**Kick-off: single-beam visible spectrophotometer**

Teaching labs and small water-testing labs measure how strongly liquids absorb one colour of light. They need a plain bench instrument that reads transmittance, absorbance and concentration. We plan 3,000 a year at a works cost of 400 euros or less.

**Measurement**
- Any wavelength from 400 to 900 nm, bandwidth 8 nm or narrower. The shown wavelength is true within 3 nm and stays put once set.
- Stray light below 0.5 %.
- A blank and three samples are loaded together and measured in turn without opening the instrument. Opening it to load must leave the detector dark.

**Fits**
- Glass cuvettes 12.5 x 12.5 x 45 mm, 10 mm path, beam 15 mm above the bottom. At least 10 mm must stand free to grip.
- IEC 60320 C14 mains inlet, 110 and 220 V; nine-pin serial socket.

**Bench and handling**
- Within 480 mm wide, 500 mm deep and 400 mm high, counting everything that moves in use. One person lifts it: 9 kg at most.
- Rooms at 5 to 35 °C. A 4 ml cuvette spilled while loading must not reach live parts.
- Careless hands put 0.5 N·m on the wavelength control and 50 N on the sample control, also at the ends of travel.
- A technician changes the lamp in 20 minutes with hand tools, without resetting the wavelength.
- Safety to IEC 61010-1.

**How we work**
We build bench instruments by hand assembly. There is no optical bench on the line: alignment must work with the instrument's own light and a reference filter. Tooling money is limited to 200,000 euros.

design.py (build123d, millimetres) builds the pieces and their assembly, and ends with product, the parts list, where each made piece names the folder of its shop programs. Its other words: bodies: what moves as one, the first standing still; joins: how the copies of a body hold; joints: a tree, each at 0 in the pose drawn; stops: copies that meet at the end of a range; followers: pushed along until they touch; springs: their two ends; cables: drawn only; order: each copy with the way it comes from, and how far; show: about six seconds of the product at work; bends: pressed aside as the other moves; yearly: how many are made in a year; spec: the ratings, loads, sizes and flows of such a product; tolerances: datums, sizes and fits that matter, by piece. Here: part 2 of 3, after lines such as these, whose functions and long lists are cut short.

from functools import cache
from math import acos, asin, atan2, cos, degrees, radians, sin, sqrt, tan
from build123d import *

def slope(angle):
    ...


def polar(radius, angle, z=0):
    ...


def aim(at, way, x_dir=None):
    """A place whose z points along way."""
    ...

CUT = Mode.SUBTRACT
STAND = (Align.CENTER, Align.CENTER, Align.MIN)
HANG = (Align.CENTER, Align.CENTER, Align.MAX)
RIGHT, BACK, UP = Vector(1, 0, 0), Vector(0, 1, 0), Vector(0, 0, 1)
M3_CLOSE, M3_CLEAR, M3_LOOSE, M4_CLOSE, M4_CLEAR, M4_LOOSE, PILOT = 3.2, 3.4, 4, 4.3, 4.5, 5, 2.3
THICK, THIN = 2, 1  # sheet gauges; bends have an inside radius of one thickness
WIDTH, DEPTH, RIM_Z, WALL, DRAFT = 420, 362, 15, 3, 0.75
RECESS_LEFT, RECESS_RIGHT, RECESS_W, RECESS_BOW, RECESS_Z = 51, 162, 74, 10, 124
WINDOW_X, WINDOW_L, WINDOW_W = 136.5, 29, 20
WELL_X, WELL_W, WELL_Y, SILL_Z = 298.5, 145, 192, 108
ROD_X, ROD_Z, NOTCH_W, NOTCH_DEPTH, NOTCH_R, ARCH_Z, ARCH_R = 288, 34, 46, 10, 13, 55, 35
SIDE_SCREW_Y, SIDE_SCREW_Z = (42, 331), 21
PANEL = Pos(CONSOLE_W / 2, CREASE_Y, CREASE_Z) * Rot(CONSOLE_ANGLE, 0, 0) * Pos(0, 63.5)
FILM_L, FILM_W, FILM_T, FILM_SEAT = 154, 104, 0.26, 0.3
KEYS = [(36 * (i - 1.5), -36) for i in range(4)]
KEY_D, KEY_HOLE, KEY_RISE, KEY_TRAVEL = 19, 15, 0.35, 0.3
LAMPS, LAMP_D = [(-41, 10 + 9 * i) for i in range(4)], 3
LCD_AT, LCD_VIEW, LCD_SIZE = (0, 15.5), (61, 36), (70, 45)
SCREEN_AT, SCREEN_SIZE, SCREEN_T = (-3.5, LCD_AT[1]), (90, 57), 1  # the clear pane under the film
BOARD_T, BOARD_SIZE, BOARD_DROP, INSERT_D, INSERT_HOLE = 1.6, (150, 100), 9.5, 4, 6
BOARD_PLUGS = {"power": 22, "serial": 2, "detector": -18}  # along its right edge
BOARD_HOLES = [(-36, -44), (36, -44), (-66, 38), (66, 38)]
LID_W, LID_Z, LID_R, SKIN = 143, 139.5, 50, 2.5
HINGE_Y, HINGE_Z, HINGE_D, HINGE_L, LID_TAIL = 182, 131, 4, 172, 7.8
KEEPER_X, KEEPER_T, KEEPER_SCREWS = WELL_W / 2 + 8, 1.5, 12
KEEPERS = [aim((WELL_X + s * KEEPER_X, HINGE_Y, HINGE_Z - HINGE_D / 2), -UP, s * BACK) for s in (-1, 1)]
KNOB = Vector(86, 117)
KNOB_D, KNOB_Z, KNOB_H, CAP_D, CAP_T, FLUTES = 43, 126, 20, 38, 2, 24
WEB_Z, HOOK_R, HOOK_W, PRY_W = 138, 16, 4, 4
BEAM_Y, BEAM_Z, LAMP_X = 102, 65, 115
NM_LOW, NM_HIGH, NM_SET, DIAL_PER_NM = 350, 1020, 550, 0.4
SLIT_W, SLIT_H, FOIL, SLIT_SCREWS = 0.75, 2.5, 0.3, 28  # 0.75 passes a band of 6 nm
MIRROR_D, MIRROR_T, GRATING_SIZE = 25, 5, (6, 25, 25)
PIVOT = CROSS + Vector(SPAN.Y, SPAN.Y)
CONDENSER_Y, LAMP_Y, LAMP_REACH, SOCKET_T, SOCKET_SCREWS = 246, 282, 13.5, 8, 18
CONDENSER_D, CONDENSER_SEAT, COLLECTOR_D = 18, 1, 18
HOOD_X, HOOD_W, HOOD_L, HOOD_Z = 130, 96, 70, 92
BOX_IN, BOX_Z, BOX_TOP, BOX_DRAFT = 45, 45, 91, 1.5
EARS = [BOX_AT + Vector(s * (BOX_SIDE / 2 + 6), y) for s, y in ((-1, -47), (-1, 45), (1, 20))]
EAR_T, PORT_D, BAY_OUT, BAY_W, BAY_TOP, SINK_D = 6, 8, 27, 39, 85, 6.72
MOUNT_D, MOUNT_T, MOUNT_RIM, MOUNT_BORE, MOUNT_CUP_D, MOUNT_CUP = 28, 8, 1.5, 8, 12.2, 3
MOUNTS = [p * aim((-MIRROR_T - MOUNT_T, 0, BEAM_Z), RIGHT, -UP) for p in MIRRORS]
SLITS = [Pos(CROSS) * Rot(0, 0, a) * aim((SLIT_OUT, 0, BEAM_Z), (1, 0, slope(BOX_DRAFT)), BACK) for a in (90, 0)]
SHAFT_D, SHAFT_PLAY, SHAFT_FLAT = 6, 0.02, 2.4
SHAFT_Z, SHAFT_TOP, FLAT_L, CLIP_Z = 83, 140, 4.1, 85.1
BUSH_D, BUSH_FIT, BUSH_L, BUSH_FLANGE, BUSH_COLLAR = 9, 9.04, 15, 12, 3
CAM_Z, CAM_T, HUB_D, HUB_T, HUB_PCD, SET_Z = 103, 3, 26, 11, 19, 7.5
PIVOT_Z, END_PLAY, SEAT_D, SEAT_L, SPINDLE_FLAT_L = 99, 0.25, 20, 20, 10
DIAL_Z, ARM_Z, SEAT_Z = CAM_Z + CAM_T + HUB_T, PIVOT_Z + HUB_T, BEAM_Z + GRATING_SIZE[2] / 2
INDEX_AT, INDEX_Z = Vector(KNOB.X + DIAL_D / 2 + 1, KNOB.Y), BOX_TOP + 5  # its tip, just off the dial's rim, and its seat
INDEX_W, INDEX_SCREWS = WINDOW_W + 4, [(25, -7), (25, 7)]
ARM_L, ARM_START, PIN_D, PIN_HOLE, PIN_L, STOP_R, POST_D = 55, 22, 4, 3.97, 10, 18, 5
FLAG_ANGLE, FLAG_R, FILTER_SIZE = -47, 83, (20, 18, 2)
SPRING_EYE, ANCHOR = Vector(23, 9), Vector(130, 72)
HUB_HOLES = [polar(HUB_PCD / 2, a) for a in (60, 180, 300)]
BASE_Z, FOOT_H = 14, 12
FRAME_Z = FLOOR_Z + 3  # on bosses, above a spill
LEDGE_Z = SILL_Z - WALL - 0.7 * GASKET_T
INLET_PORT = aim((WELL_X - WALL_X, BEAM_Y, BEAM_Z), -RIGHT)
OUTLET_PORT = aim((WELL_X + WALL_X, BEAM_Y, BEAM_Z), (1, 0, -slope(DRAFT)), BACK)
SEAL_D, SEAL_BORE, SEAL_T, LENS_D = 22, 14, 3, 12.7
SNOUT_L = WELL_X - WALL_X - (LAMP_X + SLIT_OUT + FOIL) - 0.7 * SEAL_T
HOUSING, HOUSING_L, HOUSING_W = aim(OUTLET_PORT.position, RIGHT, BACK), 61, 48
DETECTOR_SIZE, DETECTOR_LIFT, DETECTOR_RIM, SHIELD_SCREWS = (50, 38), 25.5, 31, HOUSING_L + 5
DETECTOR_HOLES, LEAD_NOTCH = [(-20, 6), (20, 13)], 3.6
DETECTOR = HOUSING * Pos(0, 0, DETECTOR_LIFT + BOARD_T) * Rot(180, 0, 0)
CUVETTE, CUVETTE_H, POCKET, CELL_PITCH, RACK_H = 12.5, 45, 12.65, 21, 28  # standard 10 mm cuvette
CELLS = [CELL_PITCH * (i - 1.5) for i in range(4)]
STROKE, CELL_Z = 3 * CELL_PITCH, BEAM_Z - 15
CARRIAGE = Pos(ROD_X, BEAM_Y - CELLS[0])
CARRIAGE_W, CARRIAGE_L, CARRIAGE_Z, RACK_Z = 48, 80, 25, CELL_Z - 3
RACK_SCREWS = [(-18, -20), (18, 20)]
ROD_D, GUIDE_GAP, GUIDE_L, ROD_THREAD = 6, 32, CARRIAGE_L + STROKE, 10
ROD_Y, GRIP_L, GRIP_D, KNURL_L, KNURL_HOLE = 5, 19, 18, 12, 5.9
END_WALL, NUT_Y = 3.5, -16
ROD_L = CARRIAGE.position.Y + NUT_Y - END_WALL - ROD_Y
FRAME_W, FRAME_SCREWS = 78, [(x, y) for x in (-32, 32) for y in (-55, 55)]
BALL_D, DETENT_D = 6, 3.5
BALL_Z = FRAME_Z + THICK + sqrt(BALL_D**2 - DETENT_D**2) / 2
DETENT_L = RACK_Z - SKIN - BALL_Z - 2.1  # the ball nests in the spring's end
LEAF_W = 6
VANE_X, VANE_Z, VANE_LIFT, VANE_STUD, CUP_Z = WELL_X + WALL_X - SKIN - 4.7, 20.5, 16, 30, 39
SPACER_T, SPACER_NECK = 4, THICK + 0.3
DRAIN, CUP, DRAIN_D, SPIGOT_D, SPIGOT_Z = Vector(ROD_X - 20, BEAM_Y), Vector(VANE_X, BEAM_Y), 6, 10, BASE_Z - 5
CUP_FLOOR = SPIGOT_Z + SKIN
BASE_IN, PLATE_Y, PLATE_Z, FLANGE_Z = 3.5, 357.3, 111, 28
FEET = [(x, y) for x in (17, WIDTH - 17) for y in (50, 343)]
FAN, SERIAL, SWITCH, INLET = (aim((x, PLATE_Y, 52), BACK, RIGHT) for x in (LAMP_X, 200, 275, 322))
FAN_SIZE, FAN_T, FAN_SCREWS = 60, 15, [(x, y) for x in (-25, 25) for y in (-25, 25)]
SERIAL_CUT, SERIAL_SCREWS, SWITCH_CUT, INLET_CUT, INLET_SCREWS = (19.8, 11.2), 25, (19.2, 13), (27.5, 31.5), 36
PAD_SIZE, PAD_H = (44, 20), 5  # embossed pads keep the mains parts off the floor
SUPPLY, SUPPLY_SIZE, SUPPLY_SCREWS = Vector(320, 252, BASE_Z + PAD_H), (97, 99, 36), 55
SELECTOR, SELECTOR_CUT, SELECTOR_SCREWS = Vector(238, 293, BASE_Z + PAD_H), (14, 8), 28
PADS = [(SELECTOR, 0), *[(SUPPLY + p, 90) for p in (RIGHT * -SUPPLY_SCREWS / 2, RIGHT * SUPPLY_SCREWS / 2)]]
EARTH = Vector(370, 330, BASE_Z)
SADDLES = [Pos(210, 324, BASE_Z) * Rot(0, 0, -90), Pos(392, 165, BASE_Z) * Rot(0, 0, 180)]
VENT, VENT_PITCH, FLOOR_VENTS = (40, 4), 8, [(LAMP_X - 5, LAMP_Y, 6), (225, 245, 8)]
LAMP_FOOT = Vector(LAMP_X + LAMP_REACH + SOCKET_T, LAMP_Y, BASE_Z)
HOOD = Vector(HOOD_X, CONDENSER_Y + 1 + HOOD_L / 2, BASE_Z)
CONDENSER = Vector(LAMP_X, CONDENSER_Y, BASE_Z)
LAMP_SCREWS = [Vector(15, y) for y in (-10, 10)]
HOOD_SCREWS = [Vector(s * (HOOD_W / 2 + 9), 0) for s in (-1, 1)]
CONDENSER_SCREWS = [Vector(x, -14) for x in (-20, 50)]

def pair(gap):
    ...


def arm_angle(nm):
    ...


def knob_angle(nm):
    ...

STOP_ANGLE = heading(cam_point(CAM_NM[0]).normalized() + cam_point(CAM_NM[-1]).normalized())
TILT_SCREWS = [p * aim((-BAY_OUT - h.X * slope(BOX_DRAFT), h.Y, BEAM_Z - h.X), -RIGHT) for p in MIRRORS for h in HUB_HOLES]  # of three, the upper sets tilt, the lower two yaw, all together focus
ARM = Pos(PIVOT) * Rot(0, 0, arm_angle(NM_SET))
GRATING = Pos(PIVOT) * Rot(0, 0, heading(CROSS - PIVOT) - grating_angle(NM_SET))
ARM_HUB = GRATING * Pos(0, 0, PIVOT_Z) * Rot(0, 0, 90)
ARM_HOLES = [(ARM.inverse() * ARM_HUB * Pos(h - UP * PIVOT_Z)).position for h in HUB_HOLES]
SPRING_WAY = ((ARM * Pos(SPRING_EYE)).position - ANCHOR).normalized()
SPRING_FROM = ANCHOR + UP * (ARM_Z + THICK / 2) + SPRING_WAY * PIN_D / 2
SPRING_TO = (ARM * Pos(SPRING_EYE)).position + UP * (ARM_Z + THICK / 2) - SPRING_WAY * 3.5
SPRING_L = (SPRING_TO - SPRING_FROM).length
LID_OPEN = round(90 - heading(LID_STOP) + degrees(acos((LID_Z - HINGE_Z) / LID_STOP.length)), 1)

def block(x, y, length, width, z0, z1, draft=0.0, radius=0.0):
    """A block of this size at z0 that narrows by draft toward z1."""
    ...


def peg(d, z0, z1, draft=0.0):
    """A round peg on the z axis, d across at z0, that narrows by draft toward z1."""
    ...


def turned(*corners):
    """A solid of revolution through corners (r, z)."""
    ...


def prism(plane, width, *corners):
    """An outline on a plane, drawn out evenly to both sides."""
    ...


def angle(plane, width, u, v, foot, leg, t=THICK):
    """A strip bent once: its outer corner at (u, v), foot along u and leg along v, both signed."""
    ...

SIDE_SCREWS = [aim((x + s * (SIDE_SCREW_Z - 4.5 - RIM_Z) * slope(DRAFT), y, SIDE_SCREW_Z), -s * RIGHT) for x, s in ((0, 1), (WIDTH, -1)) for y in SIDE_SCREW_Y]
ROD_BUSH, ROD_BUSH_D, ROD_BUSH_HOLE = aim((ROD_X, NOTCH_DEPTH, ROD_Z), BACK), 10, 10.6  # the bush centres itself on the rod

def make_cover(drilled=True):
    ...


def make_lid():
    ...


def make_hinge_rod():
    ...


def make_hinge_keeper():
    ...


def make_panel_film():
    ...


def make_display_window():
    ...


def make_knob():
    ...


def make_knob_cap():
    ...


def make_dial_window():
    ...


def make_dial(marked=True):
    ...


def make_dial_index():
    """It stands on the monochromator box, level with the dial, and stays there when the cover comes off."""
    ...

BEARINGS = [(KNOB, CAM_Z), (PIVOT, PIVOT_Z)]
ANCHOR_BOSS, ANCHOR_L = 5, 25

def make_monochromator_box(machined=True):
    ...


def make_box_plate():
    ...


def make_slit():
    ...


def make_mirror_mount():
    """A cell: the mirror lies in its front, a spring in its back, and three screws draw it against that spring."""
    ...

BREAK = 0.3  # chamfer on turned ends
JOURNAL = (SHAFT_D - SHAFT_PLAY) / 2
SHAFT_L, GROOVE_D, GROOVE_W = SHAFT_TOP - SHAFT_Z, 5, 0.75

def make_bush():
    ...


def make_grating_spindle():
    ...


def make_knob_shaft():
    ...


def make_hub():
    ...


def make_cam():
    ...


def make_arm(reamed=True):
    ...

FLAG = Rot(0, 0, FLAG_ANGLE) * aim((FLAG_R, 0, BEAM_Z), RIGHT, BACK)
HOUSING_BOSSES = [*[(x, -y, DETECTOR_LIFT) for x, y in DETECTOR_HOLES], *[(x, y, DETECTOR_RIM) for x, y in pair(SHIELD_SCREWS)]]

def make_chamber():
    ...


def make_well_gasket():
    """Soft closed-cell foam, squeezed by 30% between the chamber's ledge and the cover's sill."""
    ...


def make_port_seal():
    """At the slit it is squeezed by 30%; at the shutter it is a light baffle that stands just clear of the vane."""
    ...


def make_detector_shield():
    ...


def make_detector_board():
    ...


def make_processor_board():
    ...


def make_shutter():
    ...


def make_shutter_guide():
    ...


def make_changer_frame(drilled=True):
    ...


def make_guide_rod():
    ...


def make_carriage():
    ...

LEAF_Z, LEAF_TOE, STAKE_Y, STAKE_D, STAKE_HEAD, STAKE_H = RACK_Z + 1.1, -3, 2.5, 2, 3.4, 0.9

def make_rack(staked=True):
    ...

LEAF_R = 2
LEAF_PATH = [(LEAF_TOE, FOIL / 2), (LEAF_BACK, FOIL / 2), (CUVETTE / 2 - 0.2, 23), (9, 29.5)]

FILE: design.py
def make_cuvette_spring():
    with BuildPart() as part:
        with BuildSketch(Plane.YZ):
            with BuildLine():
                FilletPolyline(LEAF_PATH, radius=LEAF_R + FOIL / 2)
            trace(line_width=FOIL)
        extrude(amount=LEAF_W / 2, both=True)
        with Locations((0, STAKE_Y)):
            Hole(STAKE_D / 2 + 0.05)
    return part.part


RELIEF_D, RELIEF_W = 3, 1.5


def make_pull_rod():
    """Its knurled end is pressed into the knob for good; its stud goes in hand-tight, so the knob unscrews the whole rod."""
    end, tip = ROD_L, ROD_L + ROD_THREAD
    stud = [(RELIEF_D / 2, end), (RELIEF_D / 2, end + RELIEF_W), (2, end + RELIEF_W), (2, tip - 0.5), (1.5, tip)]
    with BuildPart() as part:
        add(peg(ROD_D, -KNURL_L, end))
        chamfer(part.edges().filter_by(GeomType.CIRCLE), BREAK)
        add(turned((0, end), *stud, (0, tip)))
    return part.part


GRIP_PROFILE = [(GRIP_D / 2, 0, 1.2), (GRIP_D / 2, 2.5, 1), (5.2, 8, 14), (5, GRIP_L)]


def make_rod_knob():
    with BuildPart() as part:
        add(turned((0, 0), *GRIP_PROFILE, (0, GRIP_L)))
        add(peg(KNURL_HOLE, GRIP_L, GRIP_L - KNURL_L), mode=CUT)
    return part.part


ROD_BUSH_BORE = 6.8
ROD_BUSH_PROFILE = [(9, -2, 1), (9, 0), (ROD_BUSH_D / 2, 0), (ROD_BUSH_D / 2, 4.5), (ROD_BUSH_D / 2 - 0.5, 5)]


def make_rod_bush():
    with BuildPart() as part:
        add(turned((0, -2), *ROD_BUSH_PROFILE, (0, 5)))
        Hole(ROD_BUSH_BORE / 2)
    return part.part


def make_lamp_bracket():
    with BuildPart() as part:
        add(angle(Plane.XZ, 34, 0, 0, 24, BEAM_Z - BASE_Z + 12))
        with BuildSketch(), Locations(LAMP_SCREWS):  # sideways setting
            SlotOverall(8, M4_CLEAR)
        extrude(amount=THICK, mode=CUT)
        with BuildSketch(Plane.YZ), Locations((0, BEAM_Z - BASE_Z)):
            SlotOverall(13, 8, rotation=90)
            with Locations(pair(SOCKET_SCREWS)):  # height setting
                SlotOverall(8, M3_CLEAR, rotation=90)
        extrude(amount=THICK, mode=CUT)
    return part.part


def make_condenser_bracket(seat=True):
    with BuildPart() as part:
        add(angle(Plane.YZ.offset(HOOD_X - LAMP_X), HOOD_W, 0, 0, -22, HOOD_Z - BASE_Z))
        with Locations(CONDENSER_SCREWS):
            Hole(M4_CLEAR / 2)
        with Locations(aim((0, 0, BEAM_Z - BASE_Z), BACK)):
            Hole(6)
            if seat:
                add(peg(CONDENSER_D + 0.1, -THICK, CONDENSER_SEAT - THICK), mode=CUT)
    return part.part


def make_lamp_cover():
    half, top = HOOD_W / 2, HOOD_Z - BASE_Z
    side = [(half, top, 2 * THIN), (half, THIN, THIN), (half + 16, THIN), (half + 16, 0), (half - THIN, 0, 2 * THIN), (half - THIN, top - THIN, THIN)]
    with BuildPart() as part:
        add(prism(Plane.XZ, HOOD_L, *side, *[(-u, *rest) for u, *rest in side[::-1]]))
        with Locations(HOOD_SCREWS):
            Hole(2.5)
    return part.part


def spots(place, points, z=0):
    return [place * Pos(Vector(p) + UP * z) for p in points]


FLOOR = Pos(0, 0, BASE_Z)
FLIP, CLINCH_D = Rot(180, 0, 0), 5.4
TOP_SCREWS = [*spots(Pos(ROD_X, BEAM_Y, BASE_Z), FRAME_SCREWS), *spots(Pos(LAMP_FOOT), LAMP_SCREWS), *spots(Pos(HOOD), HOOD_SCREWS), *spots(Pos(CONDENSER), CONDENSER_SCREWS)]
UNDER_SCREWS = [*spots(Pos(SUPPLY), pair(SUPPLY_SCREWS)), *spots(Pos(SELECTOR), pair(SELECTOR_SCREWS))]
FLOOR_NUTS = spots(FLOOR, FEET) + [p * Pos(0, 0, -THICK) * FLIP for p in TOP_SCREWS]
SIDE_NUTS = [aim((x + s * (BASE_IN + THICK), y, SIDE_SCREW_Z), s * RIGHT) for x, s in ((0, 1), (WIDTH, -1)) for y in SIDE_SCREW_Y]
BASE_HOLES = {M3_CLEAR: [*spots(FAN, FAN_SCREWS), *spots(INLET, pair(INLET_SCREWS))], M4_CLOSE: [FLOOR * Pos(EARS[2])], M4_CLEAR: [Pos(EARTH)],
              M4_LOOSE: [FLOOR * Pos(EARS[0])], CLINCH_D: FLOOR_NUTS, SPIGOT_D + 0.1: [FLOOR * Pos(DRAIN)]}
BASE_SLOTS = [(EARS[1], M4_CLOSE), (CUP, SPIGOT_D + 0.1)]  # a close hole and a slot each set monochromator and chamber on one beam
BASE_DRILLED = {CLINCH_D: SIDE_NUTS, 3.2: spots(SERIAL * FLIP, pair(SERIAL_SCREWS), THICK)}  # too near a bend or an edge to be punched
BASE_FRONT, CORNER = NOTCH_DEPTH + WALL + 1, 10


def make_base(finished=True):
    half = WIDTH / 2 - BASE_IN
    front, back = 5, PLATE_Y - CORNER
    with BuildPart() as part:
        for x, s in ((BASE_IN, 1), (WIDTH - BASE_IN, -1)):
            add(angle(Plane.XZ.offset(-(front + back) / 2), back - front, x, FOOT_H, s * half, FLANGE_Z - FOOT_H))
        add(angle(Plane.YZ.offset(WIDTH / 2), 2 * (half - CORNER), PLATE_Y, FOOT_H, -2 * CORNER, PLATE_Z - FOOT_H))
        if finished:
            with Locations([Pos(p) * Rot(0, 0, turn) for p, turn in PADS]):
                add(block(0, 0, *PAD_SIZE, 0, -PAD_H, -45, 4))
                add(block(0, 0, *PAD_SIZE, -THICK, -THICK - PAD_H, -45, 4), mode=CUT)
        add(block(SELECTOR.X, SELECTOR.Y, *SELECTOR_CUT, FOOT_H, SELECTOR.Z), mode=CUT)
        with Locations(UNDER_SCREWS):
            add(peg(M3_LOOSE, 0, -PAD_H - THICK), mode=CUT)
        with BuildSketch(Plane(FLOOR)):
            with Locations((ROD_X, 0)):
                Rectangle(NOTCH_W + 8, 2 * BASE_FRONT)
            for centre, d in BASE_SLOTS:
                with Locations(centre):
                    SlotOverall(d + 2, d)
            for x, y, count in FLOOR_VENTS:
                with Locations((x, y)), GridLocations(VENT_PITCH, 0, count, 1):
                    SlotOverall(*VENT, rotation=90)
        with BuildSketch(Plane(FAN)), GridLocations(VENT_PITCH, 0, 6, 1):
            SlotOverall(*VENT, rotation=90)
        for place, size in ((SERIAL, SERIAL_CUT), (SWITCH, SWITCH_CUT), (INLET, INLET_CUT)):
            with BuildSketch(Plane(place)):
                Rectangle(*size)
        extrude(amount=-THICK, mode=CUT)
        for d, places in [*BASE_HOLES.items(), *(BASE_DRILLED.items() if finished else ())]:
            with Locations(places):
                Cylinder(d / 2, 3 * THICK, mode=CUT)
    return part.part


# Bought parts
def make_screw(d, length):
    head, high = (8, 3.1) if d == 4 else (5.6, 2.4)
    with BuildPart() as part:
        add(turned((0, -length), (d / 2, -length), (d / 2, 0), (head / 2, 0), (head / 2, high, 0.55 * high), (0, high)))
        with Locations((0, 0, high)), PolarLocations(0, 2, 0, 180):
            Box(head / 2, d / 5, high, mode=CUT)
    return part.part


def make_ring(outer, bore, height):
    return turned((bore / 2, 0), (outer / 2, 0), (outer / 2, height), (bore / 2, height))


def make_nut(d, flats, height):
    with BuildPart() as part:
        with BuildSketch():
            RegularPolygon(flats / 2, 6, major_radius=False)
            Circle(d / 2, mode=CUT)
        extrude(amount=height)
    return part.part


def make_sunk_screw():
    with BuildPart() as part:
        add(turned((0, -20), (1.5, -20), (1.5, 1.5 - SINK_D / 2), (SINK_D / 2, 0), (0, 0)))
        with BuildSketch():
            RegularPolygon(1, 6, major_radius=False)
        extrude(amount=-1.3, mode=CUT)
    return part.part


def make_jack_post():
    with BuildPart() as part:  # takes the 4-40 UNC locking screw of a D-sub plug
        add(make_nut(2.85, 4.75, 5.8))
        add(peg(3, -8, 1))
    return part.part


def make_pillar():
    height = BOX_Z - THIN - BASE_Z
    with BuildPart() as part:
        add(make_nut(4, 8, height))
        add(peg(4, 10, height + 8))
    return part.part


def make_spring_anchor():
    neck = ARM_Z + THICK / 2 - (BOX_TOP - WALL)
    with BuildPart() as part:
        Cylinder(PIN_D / 2, ANCHOR_L, align=STAND)
        with Locations((0, 0, neck - 0.6)):
            add(make_ring(PIN_D + 1, 2.4, 1.2), mode=CUT)
    return part.part


def make_wire_saddle():
    with BuildPart() as part:
        Box(19, 19, 2, align=STAND)
        Box(16, 5, 16, align=STAND)
        add(block(0, 0, 12, 5, 2, 14), mode=CUT)
    return part.part


def make_foot():
    return turned((2.2, 0), (12, 0), (10.5, FOOT_H, 1), (5, FOOT_H), (5, 4), (2.2, 4))


def make_curved_glass(d, edge, sag):
    """A lens or mirror: flat on z = 0, its other face bulged by sag."""
    with BuildPart() as part:
        with BuildSketch(Plane.XZ):
            with BuildLine():
                sides = Polyline((0, edge + sag), (0, 0), (d / 2, 0), (d / 2, edge))
                TangentArc(sides @ 0, sides @ 1, tangent=(1, 0))
            make_face()
        revolve(axis=Axis.Z)
    return part.part


def make_lamp():
    with BuildPart() as part:
        add(block(0, 0, 3, 8, 0, 7))
        add(turned((0, 6), (4.5, 6, 2), (4.5, 25, 4), (0, 25)))
        with Locations((0, -2), (0, 2)):  # G4 pins
            add(peg(0.7, 0, -6))
    return part.part


def make_lamp_socket():
    with BuildPart() as part:
        add(block(0, 0, 26, 12, 0, 4, 0, 5))
        add(peg(11, 0, SOCKET_T))
        add(peg(6, 0, -3))
        with Locations(pair(SOCKET_SCREWS)):
            Hole(1.6)
        with Locations((0, -2), (0, 2)):
            add(peg(0.7, SOCKET_T, 1), mode=CUT)
    return part.part


def make_fan():
    with BuildPart() as part:
        add(block(0, 0, FAN_SIZE, FAN_SIZE, 0, FAN_T, 0, 4))
        Hole(FAN_SIZE / 2 - 1.5)
        add(peg(26, 0, FAN_T))
        with Locations((0, 0, FAN_T / 2)), PolarLocations(20.5, 7):
            Box(17, 13, 1, rotation=(40, 0, 0))
        with Locations(FAN_SCREWS):
            Hole(1.8)
    return part.part


def make_flanged(cut, depth, flange, screws, hole):
    """A panel part: its body passes the cut-out, its flange lies on z = 0."""
    with BuildPart() as part:
        Box(cut[0] - 0.5, cut[1] - 0.5, depth, align=HANG)
        add(block(0, 0, screws + 8, cut[1] + 3, 0, flange, 0, 2))
        with Locations(pair(screws)):
            Hole(hole / 2)
    return part.part


def make_mains_inlet():
    with BuildPart() as part:  # IEC 60320 C14
        add(make_flanged(INLET_CUT, 24, 3, INLET_SCREWS, M3_CLEAR))
        add(block(0, -4, 24, 16, 3, -14, 0, 2), mode=CUT)
        for x, y, top in ((-7, -2, -2), (7, -2, -2), (0, -6, 1)):
            add(block(x, y, 2, 4, -14, top))
    return part.part


def make_serial_socket():
    with BuildPart() as part:  # D-sub, shell size E
        add(block(0, 0, 30.8, 12.5, 0, 1, 0, 1))
        Box(19.3, 10.7, 10, align=HANG)
        with BuildSketch() as shell:
            Trapezoid(17, 7.9, 80)
            fillet(shell.vertices(), 2.5)
        extrude(amount=7)
        with Locations(pair(SERIAL_SCREWS)):
            Hole(1.55)
    return part.part


def make_selector():
    with BuildPart() as part:
        add(make_flanged(SELECTOR_CUT, 4, 3, SELECTOR_SCREWS, 3))
        Box(22, 11, 14, align=STAND)
    return part.part


def make_power_supply():
    length, width, height = SUPPLY_SIZE
    with BuildPart() as part:
        Box(length, width, height, align=STAND)
        add(block(0, width / 2, length, 28, 20, height), mode=CUT)  # terminal strip
        with Locations(pair(SUPPLY_SCREWS)):
            add(peg(3, 0, 7), mode=CUT)
    return part.part


def make_mains_switch():
    with BuildPart() as part:
        Box(19, 12.7, 17, align=HANG)
        Box(21, 15, 2, align=STAND)
        add(prism(Plane.XZ, 5, (-10.1, -THICK - 0.1), (10.1, -THICK - 0.1), (9, -8), (-9, -8)))
        Box(16.6, 10.4, 10, mode=CUT)
    return part.part


def make_key_switch():
    with BuildPart() as part:
        Box(6, 6, 3.5, align=STAND)
        add(peg(3.6, 2 - KEY_TRAVEL, 4), mode=CUT)
    return part.part


def make_cuvette():
    with BuildPart() as part:
        Box(CUVETTE, CUVETTE, CUVETTE_H, align=STAND)
        add(block(0, 0, 10, 10, 1.5, CUVETTE_H), mode=CUT)
    return part.part


BOARD = PANEL * Pos(0, 0, -BOARD_DROP)
SHAFT = Pos(KNOB)
HUBS = [SHAFT * Pos(0, 0, CAM_Z + CAM_T), ARM_HUB, SHAFT * Pos(0, 0, WEB_Z - HUB_T)]
SOCKET = aim((LAMP_FOOT.X, LAMP_Y, BEAM_Z), -RIGHT, BACK)
STUD = OUTLET_PORT * Pos(0, VANE_STUD)
SHIELD_SEATS, LUG_T = spots(HOUSING, pair(SHIELD_SCREWS), DETECTOR_RIM + THIN), 0.8
CHANGER = Pos(ROD_X, BEAM_Y)
ALONG_ROD = lambda y, x=0: aim((ROD_X + x, y, ROD_Z), BACK, UP)
COILS = {"Arm spring": (0.6, 5, SPRING_L), "Detent spring": (0.6, 5.5, DETENT_L), "Shutter spring": (0.25, 4.2, VANE_Z - CUP_FLOOR),
         "Mirror spring": (1.4, 12, BAY_OUT - WALL - MIRROR_T - MOUNT_T + MOUNT_CUP - 5 * slope(BOX_DRAFT))}  # wire, outside, fitted length


def make_spring(name):
    wire, outer, length = COILS[name]
    return make_ring(outer, outer - 2 * wire, length)


if __name__ == "__main__":
    m3x6, m3x8, m3x12, m3x20, m4x6, m4x10, m4x12, tapping = (make_screw(*size) for size in ((3, 6), (3, 8), (3, 12), (3, 20), (4, 6), (4, 10), (4, 12), (2.9, 8)))
    m3_nut, m4_nut, pin, set_screw = make_nut(3, 5.5, 2.4), make_nut(4, 7, 3.2), peg(PIN_D, 0, PIN_L), peg(4, 0, -8)
    foot, pillar, cover_washer, key_switch, key = make_foot(), make_pillar(), make_ring(11, 4.3, 1), make_key_switch(), peg(3.5, 2, BOARD_DROP)
    mode_lamp, concave, cuvette = turned((0, 0), (2, 0), (2, 3.8), (1.5, 3.8), (1.5, 7.8, 1.4), (0, 7.8)), make_curved_glass(MIRROR_D, MIRROR_T + 0.4, -0.4), make_cuvette()
    bush, hub, slit, mount, glass, seal, guide, leaf = make_bush(), make_hub(), make_slit(), make_mirror_mount(), Box(*FILTER_SIZE, align=STAND), make_port_seal(), make_guide_rod(), make_cuvette_spring()
    keeper, insert, lug, wire_saddle = make_hinge_keeper(), make_ring(INSERT_D, 3, -5), make_ring(10, 4.3, 1.6), make_wire_saddle()
    sunk_screw, jack_post, mirror_spring = make_sunk_screw(), make_jack_post(), make_spring("Mirror spring")
    thumb_screw = turned((0, -8), (1.5, -8), (1.5, 0), (3, 0), (3, 5), (6, 5), (6, 7.5), (0, 7.5))
    clinch_nut = turned((2, -0.9), (CLINCH_D / 2, -0.9), (CLINCH_D / 2, 0), (3.95, 0), (3.95, 2), (2, 2))
    assembly = Compound(children=[
        Location() * make_base(),  # Base-1
        *[p * clinch_nut for p in FLOOR_NUTS + SIDE_NUTS],  # Clinch nut
        *[p * FLIP * foot for p in spots(FLOOR, FEET, -THICK)],  # Foot
        *[p * FLIP * m4x10 for p in spots(FLOOR, FEET, -THICK - 4)],  # Foot screw
        Pos(SUPPLY) * make_power_supply(),  # Power supply-1
        Pos(SELECTOR) * make_selector(),  # Voltage selector-1
        *[p * Pos(0, 0, -THICK) * FLIP * m3x6 for p in UNDER_SCREWS],  # Underside screw
        INLET * make_mains_inlet(),  # Mains inlet-1
        SERIAL * make_serial_socket(),  # Serial socket-1
        *[p * m3x8 for p in spots(INLET, pair(INLET_SCREWS), 3)],  # Rear screw
        *[p * jack_post for p in spots(SERIAL, pair(SERIAL_SCREWS), 1)],  # Jack post
        SWITCH * make_mains_switch(),  # Mains switch-1
        SWITCH * prism(Plane.XZ, 10.3, (-7, -1), (7, -1), (7.5, 2.5), (0, 3.5), (-6.5, 5.5)),  # Rocker-1
        FAN * Pos(0, 0, -THICK - FAN_T) * make_fan(),  # Fan-1
        *[p * m3x20 for p in spots(FAN, FAN_SCREWS)],  # Fan screw
        *[p * Rot(180, 0, 90) * m3_nut for p in spots(INLET, pair(INLET_SCREWS), -THICK) + spots(SERIAL, pair(SERIAL_SCREWS), -THICK) + spots(FAN, FAN_SCREWS, -THICK - FAN_T)],  # Rear nut
        Pos(EARTH - UP * THICK) * FLIP * m4x12,  # Earth stud-1
        *[Pos(EARTH + UP * z) * lug for z in (0, 4.8)],  # Earth lug
        *[Pos(EARTH + UP * z) * m4_nut for z in (1.6, 6.4)],  # Earth nut
        *[p * wire_saddle for p in SADDLES],  # Wire saddle
        Pos(LAMP_FOOT) * make_lamp_bracket(),  # Lamp bracket-1
        SOCKET * make_lamp_socket(),  # Lamp socket-1
        *[p * m3x12 for p in spots(SOCKET, pair(SOCKET_SCREWS), 4)],  # Socket screw
        *[p * FLIP * m3_nut for p in spots(SOCKET, pair(SOCKET_SCREWS), -THICK)],  # Socket nut
        SOCKET * Pos(0, 0, SOCKET_T) * make_lamp(),  # Halogen lamp-1
        Pos(CONDENSER) * make_condenser_bracket(),  # Condenser bracket-1
        aim((LAMP_X, CONDENSER_Y - THICK + CONDENSER_SEAT, BEAM_Z), -BACK) * make_curved_glass(CONDENSER_D, 2, 3.5),  # Condenser lens-1
        *[p * m4x6 for p in spots(Pos(LAMP_FOOT), LAMP_SCREWS, THICK) + spots(Pos(CONDENSER), CONDENSER_SCREWS, THICK)],  # Bracket screw
        Pos(HOOD) * make_lamp_cover(),  # Lamp cover-1
        *[p * m4x6 for p in spots(Pos(HOOD), HOOD_SCREWS, THIN)],  # Lamp cover screw
        Location() * make_monochromator_box(),  # Monochromator box-1
        Pos(0, 0, BOX_Z - THIN) * make_box_plate(),  # Box plate-1
        *[p * pillar for p in spots(FLOOR, EARS)],  # Pillar
        *[p * FLIP * m4x10 for p in spots(FLOOR, EARS, -THICK)],  # Pillar screw
        *[Pos(p + UP * (top - BUSH_L)) * bush for p, top in BEARINGS],  # Bush
        *[p * slit for p in SLITS],  # Slit
        *[p * m3x6 for place in SLITS for p in spots(place, pair(SLIT_SCREWS), FOIL)],  # Slit screw
        *[p * mount for p in MOUNTS],  # Mirror mount
        *[p * Pos(0, 0, MOUNT_T) * concave for p in MOUNTS],  # Mirror
        *[p * Pos(0, 0, MOUNT_CUP) * FLIP * mirror_spring for p in MOUNTS],  # Mirror spring
        *[p * sunk_screw for p in TILT_SCREWS],  # Tilt screw
        GRATING * make_grating_spindle(),  # Grating spindle-1
        GRATING * Pos(-GRATING_SIZE[0] / 2, 0, BEAM_Z) * Box(*GRATING_SIZE),  # Grating-1
        *[p * hub for p in HUBS],  # Hub
        *[p * aim((SHAFT_FLAT + 8, 0, SET_Z), RIGHT) * set_screw for p in HUBS],  # Set screw
        ARM * make_arm(),  # Arm-1
        *[p * m3x8 for p in spots(ARM, ARM_HOLES, ARM_Z + THICK)],  # Arm screw
        ARM * Pos(ARM_L, 0, ARM_Z + THICK - PIN_L) * pin,  # Follower pin-1
        ARM * FLAG * Pos(-FILTER_SIZE[0], 0) * glass,  # Blue glass-1
        ARM * FLAG * glass,  # Yellow glass-1
        ARM * FLAG * Pos(FILTER_SIZE[0], 0) * glass,  # Red glass-1
        Pos(ANCHOR + UP * (BOX_TOP - WALL)) * make_spring_anchor(),  # Spring anchor-1
        aim(SPRING_FROM, SPRING_WAY) * make_spring("Arm spring"),  # Arm spring-1
        SHAFT * Pos(0, 0, SHAFT_Z) * make_knob_shaft(),  # Knob shaft-1
        SHAFT * Pos(0, 0, CLIP_Z) * make_ring(11, GROOVE_D, 0.7),  # Shaft clip-1
        SHAFT * Pos(0, 0, CLIP_Z + 0.7) * make_ring(12, 6.4, 1.6),  # Thrust washer-1
        SHAFT * Pos(0, 0, CLIP_Z + 2.3) * make_ring(12, 6.4, 0.6),  # Wave washer-1
        SHAFT * Pos(0, 0, CAM_Z) * make_cam(),  # Cam-1
        *[p * FLIP * m3x8 for p in spots(SHAFT, HUB_HOLES, CAM_Z)],  # Cam screw
        SHAFT * Pos(polar(STOP_R, STOP_ANGLE, CAM_Z + CAM_T - PIN_L)) * pin,  # Stop pin-1
        SHAFT * Pos(0, 0, DIAL_Z) * make_dial(),  # Dial-1
        *[p * m3x6 for p in spots(SHAFT, HUB_HOLES, DIAL_Z + THIN)],  # Dial screw
        Pos(INDEX_AT + UP * INDEX_Z) * make_dial_index(),  # Dial index-1
        *[p * m3x6 for p in spots(Pos(INDEX_AT), INDEX_SCREWS, INDEX_Z + THIN)],  # Index screw
        SHAFT * Pos(0, 0, KNOB_Z) * make_knob(),  # Knob-1
        *[p * m3x8 for p in spots(SHAFT, HUB_HOLES, WEB_Z + SKIN)],  # Knob screw
        SHAFT * Pos(0, 0, KNOB_Z + KNOB_H - CAP_T) * make_knob_cap(),  # Knob cap-1
        Location() * make_chamber(),  # Chamber-1
        Pos(0, 0, LEDGE_Z) * make_well_gasket(),  # Well gasket-1
        INLET_PORT * make_curved_glass(LENS_D, 1.8, 1.4),  # Sample lens-1
        OUTLET_PORT * make_curved_glass(COLLECTOR_D, 1.8, 5.3),  # Detector lens-1
        INLET_PORT * Pos(0, 0, SNOUT_L) * seal,  # Port seal-1
        OUTLET_PORT * Pos(0, 0, -SKIN - SEAL_T) * seal,  # Port seal-2
        *[p * insert for p in spots(HOUSING, HOUSING_BOSSES)],  # Detector insert
        DETECTOR * make_detector_board(),  # Detector board-1
        *[p * FLIP * m3x6 for p in spots(DETECTOR, DETECTOR_HOLES)],  # Detector screw
        HOUSING * Pos(0, 0, DETECTOR_RIM) * make_detector_shield(),  # Detector shield-1
        SHIELD_SEATS[1] * make_ring(7, 3.2, LUG_T),  # Shield lug-1
        *[p * Pos(0, 0, z) * m3x6 for p, z in zip(SHIELD_SEATS, (0, LUG_T))],  # Shield screw
        Pos(VANE_X, BEAM_Y, CUP_FLOOR) * make_spring("Shutter spring"),  # Shutter spring-1
        aim((VANE_X - THICK / 2, BEAM_Y, 0), RIGHT, BACK) * make_shutter(),  # Shutter-1
        STUD * Pos(0, 0, -SKIN) * FLIP * make_shutter_guide(),  # Shutter guide-1
        STUD * m3x12,  # Shutter screw-1
        STUD * Pos(0, 0, -SKIN - SPACER_T - SPACER_NECK) * FLIP * make_ring(7, 3.2, 0.5),  # Shutter washer-1
        STUD * Pos(0, 0, -SKIN - SPACER_T - SPACER_NECK - 0.5) * FLIP * m3_nut,  # Shutter nut-1
        CHANGER * make_changer_frame(),  # Changer frame-1
        *[p * m4x12 for p in spots(CHANGER, FRAME_SCREWS, FRAME_Z + THICK)],  # Frame screw
        *[ALONG_ROD(BEAM_Y, x) * guide for x, _ in pair(GUIDE_GAP)],  # Guide rod
        *[aim((ROD_X + x, BEAM_Y + s * (GUIDE_L / 2 + THICK), ROD_Z), s * BACK) * m3x8 for s in (-1, 1) for x, _ in pair(GUIDE_GAP)],  # Guide screw
        CARRIAGE * make_carriage(),  # Carriage-1
        CARRIAGE * Pos(0, 0, BALL_Z) * Sphere(BALL_D / 2),  # Detent ball-1
        CARRIAGE * Pos(0, 0, RACK_Z - SKIN - DETENT_L) * make_spring("Detent spring"),  # Detent spring-1
        ALONG_ROD(CARRIAGE.position.Y + NUT_Y) * m4_nut,  # Rod nut-1
        *[CARRIAGE * Pos(0, y, LEAF_Z) * leaf for y in CELLS],  # Cuvette spring
        CARRIAGE * make_rack(),  # Rack-1
        *[p * insert for p in spots(CARRIAGE, RACK_SCREWS, RACK_Z)],  # Rack insert
        *[p * thumb_screw for p in spots(CARRIAGE, RACK_SCREWS, CELL_Z)],  # Rack screw
        *[CARRIAGE * Pos(0, y - (POCKET - CUVETTE) / 2, CELL_Z) * cuvette for y in CELLS],  # Cuvette
        ALONG_ROD(ROD_Y) * make_pull_rod(),  # Pull rod-1
        ALONG_ROD(ROD_Y - GRIP_L) * make_rod_knob(),  # Rod knob-1
        Pos(WELL_X, 0) * make_lid(),  # Lid-1
        aim((WELL_X, HINGE_Y, HINGE_Z), RIGHT) * make_hinge_rod(),  # Hinge rod-1
        *[p * keeper for p in KEEPERS],  # Hinge keeper
        *[p * tapping for place in KEEPERS for p in spots(place, pair(KEEPER_SCREWS), KEEPER_T)],  # Keeper screw
        Location() * make_cover(),  # Cover-1
        *[p * cover_washer for p in SIDE_SCREWS],  # Cover washer
        *[p * Pos(0, 0, 1) * m4x10 for p in SIDE_SCREWS],  # Cover screw
        ROD_BUSH * make_rod_bush(),  # Rod bush-1
        ROD_BUSH * Pos(0, 0, WALL) * make_ring(18.4, ROD_BUSH_D - 0.1, 1.3),  # Bush ring-1
        Pos(WINDOW_X, KNOB.Y, RECESS_Z - WALL) * FLIP * make_dial_window(),  # Dial window-1
        PANEL * Pos(*SCREEN_AT, -FILM_SEAT - SCREEN_T) * make_display_window(),  # Display window-1
        PANEL * Pos(0, 0, -FILM_SEAT) * make_panel_film(),  # Panel film-1
        BOARD * Pos(0, 0, -BOARD_T) * make_processor_board(),  # Processor board-1
        *[p * FLIP * insert for p in spots(BOARD, BOARD_HOLES)],  # Board insert
        *[p * FLIP * m3x6 for p in spots(BOARD, BOARD_HOLES, -BOARD_T)],  # Board screw
        BOARD * Pos(LCD_AT) * block(0, 0, *LCD_SIZE, 0, BOARD_DROP - FILM_SEAT - SCREEN_T - 0.4),  # Display-1
        *[p * mode_lamp for p in spots(BOARD, LAMPS)],  # Mode LED
        *[p * key_switch for p in spots(BOARD, KEYS)],  # Key switch
        *[p * key for p in spots(BOARD, KEYS)],  # Key
    ])


def copies(name, last, first=1):
    return [f"{name}-{i}" for i in range(first, last + 1)]


def made(folder, material, finish, **more):
    return {"folder": folder, "material": material, "finish": finish, **more}


def bought(what, finish, material, grams, **more):
    return {"bought": what, "finish": finish, "material": material, "grams": grams, **more}


def thread(d, start, end, male=False):
    return {"male": male, "d": d, "pitch": {3: 0.5, 4: 0.7}[d], "from": list(start), "to": list(end)}


def put(what, way=UP, travel=40, **more):
    return {"put": [what] if isinstance(what, str) else what, "from": list(way), "travel": travel, **more}


def group(name, first, *steps):
    return {"group": name, "steps": [{"put": [first]}, *steps]}


def joint(name, kind, on, at, axis, travel, **more):
    return {"name": name, "type": kind, "on": on, "moves": name, "at": list(at), "axis": list(axis), "range": travel, **more}


def wire(colour, *points, d=2):
    """A lead through points; it leaves and arrives along its first and last leg."""
    p = [Vector(q) for q in points]
    return {"d": d, "finish": f"{colour} rubber", "through": [["frame", q, (p[min(i + 1, len(p) - 1)] - p[max(i - 1, 0)]).normalized()] for i, q in enumerate(p)]}


def at(place, *point):
    return (place * Pos(*point)).position


def normal(place):
    return Plane(place).z_dir


def act(name, moves, grip, place, by, curve, source="worked"):
    return {"act": name, "joint": moves, "from": curve[0][0], "to": curve[-1][0], "grip": grip, "at": list(place), "hold": "Cover-1", "by": by, "curve": curve, "source": source}


def plug(name, aside=0):
    return [at(BOARD, BOARD_SIZE[0] / 2 + u, BOARD_PLUGS[name] + aside, w) for u, w in ((-1, 2), (16, -4), (40, -30))]


def saddle(number, aside, up):
    return [at(SADDLES[number], aside, v, up) for v in (-9, 0, 9)]


def terminal(number):
    """The way to a screw of the supply's strip: L, N, earth, 6 V, 0 V, 12 V, 0 V and two for the selector."""
    end = SUPPLY + Vector(38 - 9.5 * number, SUPPLY_SIZE[1] / 2 - 7, 20)
    return [end + Vector(0, 4, 22 + 2 * number), end]


BLACK, STEEL, BRASS = "#141414 plastic", "steel DC01", "brass C360"
SCREWS = {"ISO7045 M3x6": ["Underside screw", "Slit screw", "Dial screw", "Index screw", "Board screw", "Detector screw", "Shield screw"],
          "ISO7045 M3x8": ["Rear screw", "Arm screw", "Cam screw", "Knob screw", "Guide screw"], "ISO10642 M3x20": ["Tilt screw"],
          "ISO7045 M3x12": ["Socket screw", "Shutter screw"], "ISO7045 M3x20": ["Fan screw"], "ISO7045 M4x12": ["Earth stud", "Frame screw"],
          "ISO7045 M4x6": ["Bracket screw", "Lamp cover screw"], "ISO7045 M4x10": ["Foot screw", "Pillar screw", "Cover screw"], "CLINCH M4": ["Clinch nut"],
          "TAPPING 2.9x8": ["Keeper screw"], "INSERT M3x5": ["Board insert", "Rack insert", "Detector insert"],
          "ISO4032 M3": ["Rear nut", "Socket nut", "Shutter nut"], "ISO4032 M4": ["Earth nut", "Rod nut"], "ISO4026 M4x8": ["Set screw"],
          "ISO2338 4x10": ["Follower pin", "Stop pin"], "DIN6799 5": ["Shaft clip"], "ISO7089 M6": ["Thrust washer"],
          "ISO7089 M3": ["Shutter washer"], "BALL 6": ["Detent ball"]}
ROCKER, TACT = "rocker switch 250 V 6 A, snap-in, 5 N", "tactile switch 6 x 6 x 9.5, 1.6 N"
RATED = "peak: the switch's rated force; shape: guessed"
FACE = normal(PANEL)
KNOB_RANGE = [knob_angle(NM_LOW), knob_angle(NM_HIGH)]

product = {
    "name": "Single-beam visible spectrophotometer",
    "yearly": 3000,
    "pieces": {
        "Cover": made("cover", "ABS V0", "#e6e6e6 plastic"),
        "Lid": made("lid", "ABS", BLACK),
        "Hinge rod": made("hinge_rod", "stainless steel 304", "stainless steel"),
        "Hinge keeper": made("hinge_keeper", STEEL, "blackened steel"),
        "Panel film": made("panel_film", "PET", "#050505 plastic", flexible=True),
        "Knob": made("knob", "ABS", BLACK),
        "Knob cap": made("knob_cap", "ABS", BLACK),
        "Dial window": made("dial_window", "PET", "clear"),
        "Display window": made("display_window", "PET", "clear"),
        "Dial": made("dial", "aluminium 5052-H32", "aluminium"),
        "Dial index": made("dial_index", "aluminium 5052-H32", "aluminium"),
        "Base": made("base", "galvanised steel DX51D", "zinc steel"),
        "Lamp bracket": made("lamp_bracket", STEEL, "blackened steel"),
        "Condenser bracket": made("condenser_bracket", STEEL, "blackened steel"),
        "Lamp cover": made("lamp_cover", STEEL, "blackened steel"),
        "Monochromator box": made("monochromator_box", "aluminium A380", "black paint"),
        "Box plate": made("box_plate", "aluminium 5052-H32", "black anodised aluminium"),
        "Slit": made("slit", STEEL, "blackened steel"),
        "Mirror mount": made("mirror_mount", "aluminium 6061-T6", "black anodised aluminium"),
        "Grating spindle": made("grating_spindle", "stainless steel 303", "stainless steel"),
        "Knob shaft": made("knob_shaft", "stainless steel 303", "stainless steel"),
        "Bush": made("bush", BRASS, "brass"),
        "Hub": made("hub", "aluminium 6061-T6", "aluminium"),
        "Cam": made("cam", BRASS, "brass"),
        "Arm": made("arm", STEEL, "blackened steel"),
        **{name: made(name.lower().replace(" ", "_"), "stainless steel 304", "stainless steel") for name in COILS},
        "Chamber": made("chamber", "ABS", BLACK),
        "Port seal": made("port_seal", "foam", "black foam"),
        "Well gasket": made("well_gasket", "foam", "black foam"),
        "Detector shield": made("detector_shield", STEEL, "blackened steel"),
        "Shutter": made("shutter", "aluminium 5052-H32", "black anodised aluminium"),
        "Shutter guide": made("shutter_guide", BRASS, "brass"),
        "Changer frame": made("changer_frame", "stainless steel 304", "stainless steel"),
        "Guide rod": made("guide_rod", "stainless steel 303", "stainless steel"),
        "Carriage": made("carriage", "acetal (POM)", BLACK),
        "Rack": made("rack", "PBT-GF30", BLACK, set=True),
        "Cuvette spring": made("cuvette_spring", "stainless spring steel 301", "stainless steel", flexible=True),
        "Pull rod": made("pull_rod", "stainless steel 303", "stainless steel", threads=[thread(4, UP * (ROD_L + RELIEF_W), UP * (ROD_L + ROD_THREAD), True)]),  # cold-drawn bar, proof strength at least 400 MPa
        "Rod knob": made("rod_knob", "acetal (POM)", BLACK),
        "Rod bush": made("rod_bush", "acetal (POM)", BLACK),
        "Processor board": made("processor_board", "FR4", "green"),
        "Detector board": made("detector_board", "FR4", "green"),
        **{name: {"bought": size} for size, names in SCREWS.items() for name in names},
        "Wave washer": bought("wave spring washer 6.4 x 12, free height 1.5, 40 N as fitted", "steel", "spring steel", 0.15, flexible=True),
        "Rack screw": bought("knurled thumb screw DIN 464 M3 x 8", "stainless steel", "stainless steel 303", 3.7, threads=[thread(3, UP * 0, UP * -8, True)]),
        "Jack post": bought("D-sub jack post, 4-40 UNC inside, stud M3 x 8", "nickel", "brass", 1, threads=[thread(3, UP * 0, UP * -8, True)]),
        "Shield lug": bought("toothed ring terminal M3", "tin", "copper", 0.2),
        "Bush ring": bought("push-on retaining ring 10 x 18.4", "blackened steel", "spring steel", 0.5),
        "Wire saddle": bought("self-adhesive wire saddle 19 x 19", "white plastic", "PA6", 1.2),
        "Cover washer": bought("nylon washer 4.3 x 11 x 1", "black plastic", "PA6", 0.1),
        "Foot": bought("screw-on rubber foot 24 x 12 with steel washer", "black rubber", "rubber", 6),
        "Pillar": bought("hexagon standoff M4 x 30, male-female", "brass", "brass", 13, threads=[thread(4, UP * 0, UP * 10), thread(4, UP * 30, UP * 38, True)]),
        "Spring anchor": bought("grooved pin with neck DIN 1469 4 x 25", "steel", "steel", 2.4),
        "Earth lug": bought("ring terminal M4 with toothed washer", "tin", "copper", 1),
        "Power supply": bought("enclosed power supply 110/220 V to 6 V 2.5 A and 12 V 1 A, 27 W, with terminal cover", "aluminium", "aluminium", 320, threads=[thread(3, (x, 0, 0), (x, 0, 7)) for x, _ in pair(SUPPLY_SCREWS)]),
        "Voltage selector": bought("voltage selector 110/220 V 6 A", "black plastic", "PA6", 8, threads=[thread(3, (x, 0, 0), (x, 0, 3)) for x, _ in pair(SELECTOR_SCREWS)]),
        "Mains inlet": bought("IEC C14 mains inlet 250 V with fuse drawer and 5 x 20 fuse 1 A", "black plastic", "PA6", 20),
        "Mains switch": bought(ROCKER, "black plastic", "PA6", 4),
        "Rocker": bought(ROCKER, "black plastic", "PA6", 1),
        "Serial socket": bought("D-sub 9 panel socket", "steel", "steel", 8),
        "Fan": bought("fan 60 x 15, 12 V 1.2 W", "black plastic", "PBT", 40),
        "Halogen lamp": bought("halogen bulb G4 6 V 10 W, 31 long, light centre 19.5", "clear", "glass", 2),
        "Lamp socket": bought("ceramic G4 socket", "white ceramic", "ceramic", 6),
        "Condenser lens": bought("plano-convex lens 18, f 25", "clear", "glass", 2),
        "Sample lens": bought("plano-convex lens 12.7, f 30", "clear", "glass", 1),
        "Detector lens": bought("plano-convex lens 18, f 20", "clear", "glass", 3),
        **{f"{colour} glass": bought(f"optical filter {grade}, polished, 20 x 18 x 2", f"clear {colour.lower()} glass", "glass", 1.9)
           for colour, grade in (("Blue", "BG39, band-pass 330 to 600 nm"), ("Yellow", "GG495, long-pass from 495 nm"), ("Red", "RG610, long-pass from 610 nm"))},
        "Mirror": bought("concave aluminised mirror 25, f 100", "chrome", "glass", 6),
        "Grating": bought("plane reflection grating 1200 lines/mm, 25 x 25 x 6", "chrome", "glass", 9),
        "Display": bought("four-digit LCD module 70 x 45 with serial driver and white LED backlight, 5 V 0.1 W", "#fafafa plastic", "glass", 28),
        "Mode LED": bought("green LED 3 mm on a 3 mm spacer", "#26302a plastic", "epoxy", 0.2),
        "Key switch": bought(TACT, "black plastic", "PA6", 0.3),
        "Key": bought(TACT, "black plastic", "PA6", 0.1),
        "Cuvette": bought("glass cuvette 12.5 x 12.5 x 45, path 10", "clear", "glass", 7, prop=True),
    },
    "tolerances": {"Bush": {"features": [{"at": [BUSH_FIT / 2, 0, 6], "size": [-0.01, 0]}]},
                   **{name: {"features": [{"at": [-JOURNAL, 0, z], "size": "js7"}]} for name, z in (("Knob shaft", BUSH_L), ("Grating spindle", PIVOT_Z - BUSH_COLLAR))}},
    "bodies": {
        "frame": ["Base-1"],
        "lid": ["Lid-1"],
        "shutter": ["Shutter-1"],
        "knob": ["Knob shaft-1", "Knob-1", "Knob cap-1", "Hub-1", "Hub-3", "Set screw-1", "Set screw-3", "Cam-1", "Stop pin-1", "Dial-1", "Shaft clip-1", "Thrust washer-1",
                 *copies("Knob screw", 3), *copies("Cam screw", 3), *copies("Dial screw", 3)],
        "grating": ["Grating spindle-1", "Grating-1", "Hub-2", "Set screw-2", "Arm-1", "Follower pin-1", "Blue glass-1", "Yellow glass-1", "Red glass-1", *copies("Arm screw", 3)],
        "changer": ["Carriage-1", "Rack-1", "Rod nut-1", "Pull rod-1", "Rod knob-1", "Detent spring-1", *copies("Rack insert", 2), *copies("Rack screw", 2), *copies("Cuvette spring", 4)],
        "detent": ["Detent ball-1"],
        "rocker": ["Rocker-1"],
        **{f"cell {i}": [f"Cuvette-{i}"] for i in range(1, 5)},
        **{f"key {i}": [f"Key-{i}"] for i in range(1, 5)},
    },
    "joins": [
        *[[a, b, "glue"] for a, b in [("Panel film-1", "Cover-1"), ("Dial window-1", "Cover-1"), ("Condenser lens-1", "Condenser bracket-1"), ("Sample lens-1", "Chamber-1"),
                                      ("Port seal-1", "Chamber-1"), ("Port seal-2", "Chamber-1"), ("Mirror-1", "Mirror mount-1"), ("Mirror-2", "Mirror mount-2"),
                                      ("Display window-1", "Cover-1"), ("Panel film-1", "Display window-1"), ("Detector lens-1", "Chamber-1"), ("Well gasket-1", "Chamber-1"),
                                      ("Grating-1", "Grating spindle-1"), ("Blue glass-1", "Arm-1"), ("Yellow glass-1", "Arm-1"), ("Red glass-1", "Arm-1")]],
        *[[a, b, "press"] for a, b in [("Bush-1", "Monochromator box-1"), ("Bush-2", "Monochromator box-1"), ("Spring anchor-1", "Monochromator box-1"), ("Follower pin-1", "Arm-1"),
                                       ("Stop pin-1", "Cam-1"), ("Pull rod-1", "Rod knob-1")]],
        *[["Rack-1", a, "stake"] for a in copies("Cuvette spring", 4)],
        *[[a, "Base-1", "glue"] for a in copies("Wire saddle", 2)],
        *[[a, "Base-1", "press"] for a in copies("Clinch nut", 18)],
        *[[a, b, "press"] for name, count, b in (("Board insert", 4, "Cover-1"), ("Rack insert", 2, "Carriage-1"), ("Detector insert", 4, "Chamber-1"))
          for a in copies(name, count)],  # knurled, and melted in with a hot tip
        ["Halogen lamp-1", "Lamp socket-1", "press"],  # spring contacts grip its pins, and it pulls out by hand
        ["Bush ring-1", "Rod bush-1", "press"],  # pushed on: its sprung teeth bite into the bush
        *[[a, "Processor board-1", "solder"] for a in ["Display-1", *copies("Mode LED", 4), *copies("Key switch", 4)]],
        ["Mains switch-1", "Base-1", "snap"], ["Knob cap-1", "Knob-1", "snap"],
    ],
    "joints": [
        joint("lid", "hinge", "frame", (WELL_X, HINGE_Y, HINGE_Z), -RIGHT, [0, LID_OPEN], holds_by="hand"),
        joint("shutter", "slide", "frame", (VANE_X, BEAM_Y, BEAM_Z), UP, [-1, VANE_LIFT]),
        joint("knob", "hinge", "frame", KNOB + UP * CAM_Z, UP, KNOB_RANGE, holds_by=["Wave washer-1", "Thrust washer-1"]),
        joint("grating", "hinge", "frame", PIVOT + UP * BOX_TOP, UP, [arm_angle(nm) - arm_angle(NM_SET) for nm in (NM_HIGH + 10, NM_LOW - 10)]),  # no stops of its own: the knob stops 10 nm inside this range
        joint("changer", "slide", "frame", (ROD_X, BEAM_Y, ROD_Z), -BACK, [0, STROKE], holds_by=["Detent ball-1", "Changer frame-1"]),
        joint("detent", "slide", "changer", at(CARRIAGE, 0, 0, BALL_Z), UP, [0, 1]),  # the ball rises 0.6, with only its spring above it
        joint("rocker", "hinge", "frame", SWITCH.position, -UP, [0, 24]),
        *[joint(f"cell {i}", "slide", "changer", at(CARRIAGE, 0, y, BEAM_Z), UP, [0, RACK_H + 7], loose=True, after={"lid": LID_OPEN}) for i, y in enumerate(CELLS, 1)],
        *[joint(f"key {i}", "slide", "frame", at(PANEL, *p), -FACE, [0, KEY_TRAVEL]) for i, p in enumerate(KEYS, 1)],
    ],
    "stops": [{"joint": name, "at": value, "between": between} for name, values, between in [
        ("lid", [0, LID_OPEN], ["Lid-1", "Cover-1"]), ("knob", KNOB_RANGE, ["Stop pin-1", "Monochromator box-1"]),
        ("changer", [0, STROKE], ["Carriage-1", "Changer frame-1"])] for value in values],
    "followers": [{"joint": "grating", "between": ["Follower pin-1", "Cam-1"], "toward": 1},
                  {"joint": "shutter", "between": ["Shutter-1", "Lid-1"], "toward": 1},
                  {"joint": "detent", "between": ["Detent ball-1", "Changer frame-1"], "toward": -1}],
    "bends": [[f"Cuvette spring-{i}", f"Cuvette-{i}"] for i in range(1, 5)],
    "springs": [{"copy": "Arm spring-1", "from": ["frame", SPRING_FROM], "to": ["grating", SPRING_TO]},
                {"copy": "Shutter spring-1", "from": ["frame", [VANE_X, BEAM_Y, CUP_FLOOR]], "to": ["shutter", [VANE_X, BEAM_Y, VANE_Z]]},
                {"copy": "Detent spring-1", "from": ["detent", at(CARRIAGE, 0, 0, RACK_Z - SKIN - DETENT_L)], "to": ["changer", at(CARRIAGE, 0, 0, RACK_Z - SKIN)]}],
    "cables": [  # the leads to the cover are long enough to lay it behind the base; slack, plugs and insulated receptacles are left out
        wire("brown", at(INLET, -7, 8, -24), at(INLET, -14, 8, -32), at(SWITCH, 8, 0, -30), at(SWITCH, 4, 0, -17)),
        wire("brown", at(SWITCH, -4, 0, -17), at(SWITCH, 0, -20, -36), at(INLET, 20, -24, -45), *terminal(0)),
        wire("blue", at(INLET, 7, -2, -24), at(INLET, 10, -2, -36), *terminal(1)),
        wire("green", at(INLET, 0, -6, -24), at(INLET, 10, -12, -31), EARTH + Vector(-6, -4, 35), EARTH + Vector(-5, 0, 1)),
        wire("green", EARTH + Vector(0, -5, 5.6), EARTH + Vector(-15, -18, 25), *terminal(2)),
        *[wire("white", at(SOCKET, s, 0, -3), at(SOCKET, 3 * s, 0, -16), (163 - 3 * s, 326 + 2 * s, 50), *saddle(0, -s, 10), (265, 316 + s, 32), *terminal(n)) for n, s in ((3, 1.5), (4, -1.5))],
        *[wire(colour, at(FAN, FAN_SIZE / 2, n * 3, -10), *saddle(0, 4 * n - 22, 5), (265, 329 - 3 * n, 26), *terminal(n), d=1.4) for n, colour in ((5, "red"), (6, "black"))],
        *[wire(colour, *plug("power", 2 * n - 11), *terminal(n), d=1.4) for n, colour in ((5, "red"), (6, "black"))],
        *[wire("brown", SELECTOR + Vector(x, 0, 14), SELECTOR + Vector(x + 4, 0, 40), *terminal(n)) for n, x in ((7, 5), (8, -5))],
        wire("green", at(SHIELD_SEATS[1], 3.5, 0, LUG_T / 2), at(SHIELD_SEATS[1], 12, -14, 1), *saddle(1, -4, 5), (385, 300, 22), EARTH + Vector(5, 0, 5.6), d=1.4),
        wire("grey", *plug("serial"), at(SERIAL, 0, -25, -36), at(SERIAL, 0, 0, -10), d=3),
        wire("grey", *plug("detector"), (380, 200, 85), *saddle(1, 0, 8), at(HOUSING, 12, -39, DETECTOR_RIM - 2), *[at(HOUSING, 0, v, DETECTOR_RIM - LEAD_NOTCH / 2) for v in (-29, -24, -14)], d=4),
    ],
    "order": [  # set screws, rear nuts and shutter nut go in with thread lock; the bushes are reamed again once pressed in; the tilt screws are lacquered once aligned
        {"put": ["Base-1"]}, *[put(copies("Clinch nut", last, first), way) for first, last, way in ((1, 4, UP), (5, 14, -UP), (15, 16, RIGHT), (17, 18, -RIGHT))],
        put(copies("Foot", 4), -UP), put(copies("Foot screw", 4), -UP),
        put(["Power supply-1", "Voltage selector-1", "Fan-1"], UP, 90), put([*copies("Underside screw", 4), "Earth stud-1"], -UP), put(copies("Fan screw", 4), BACK),
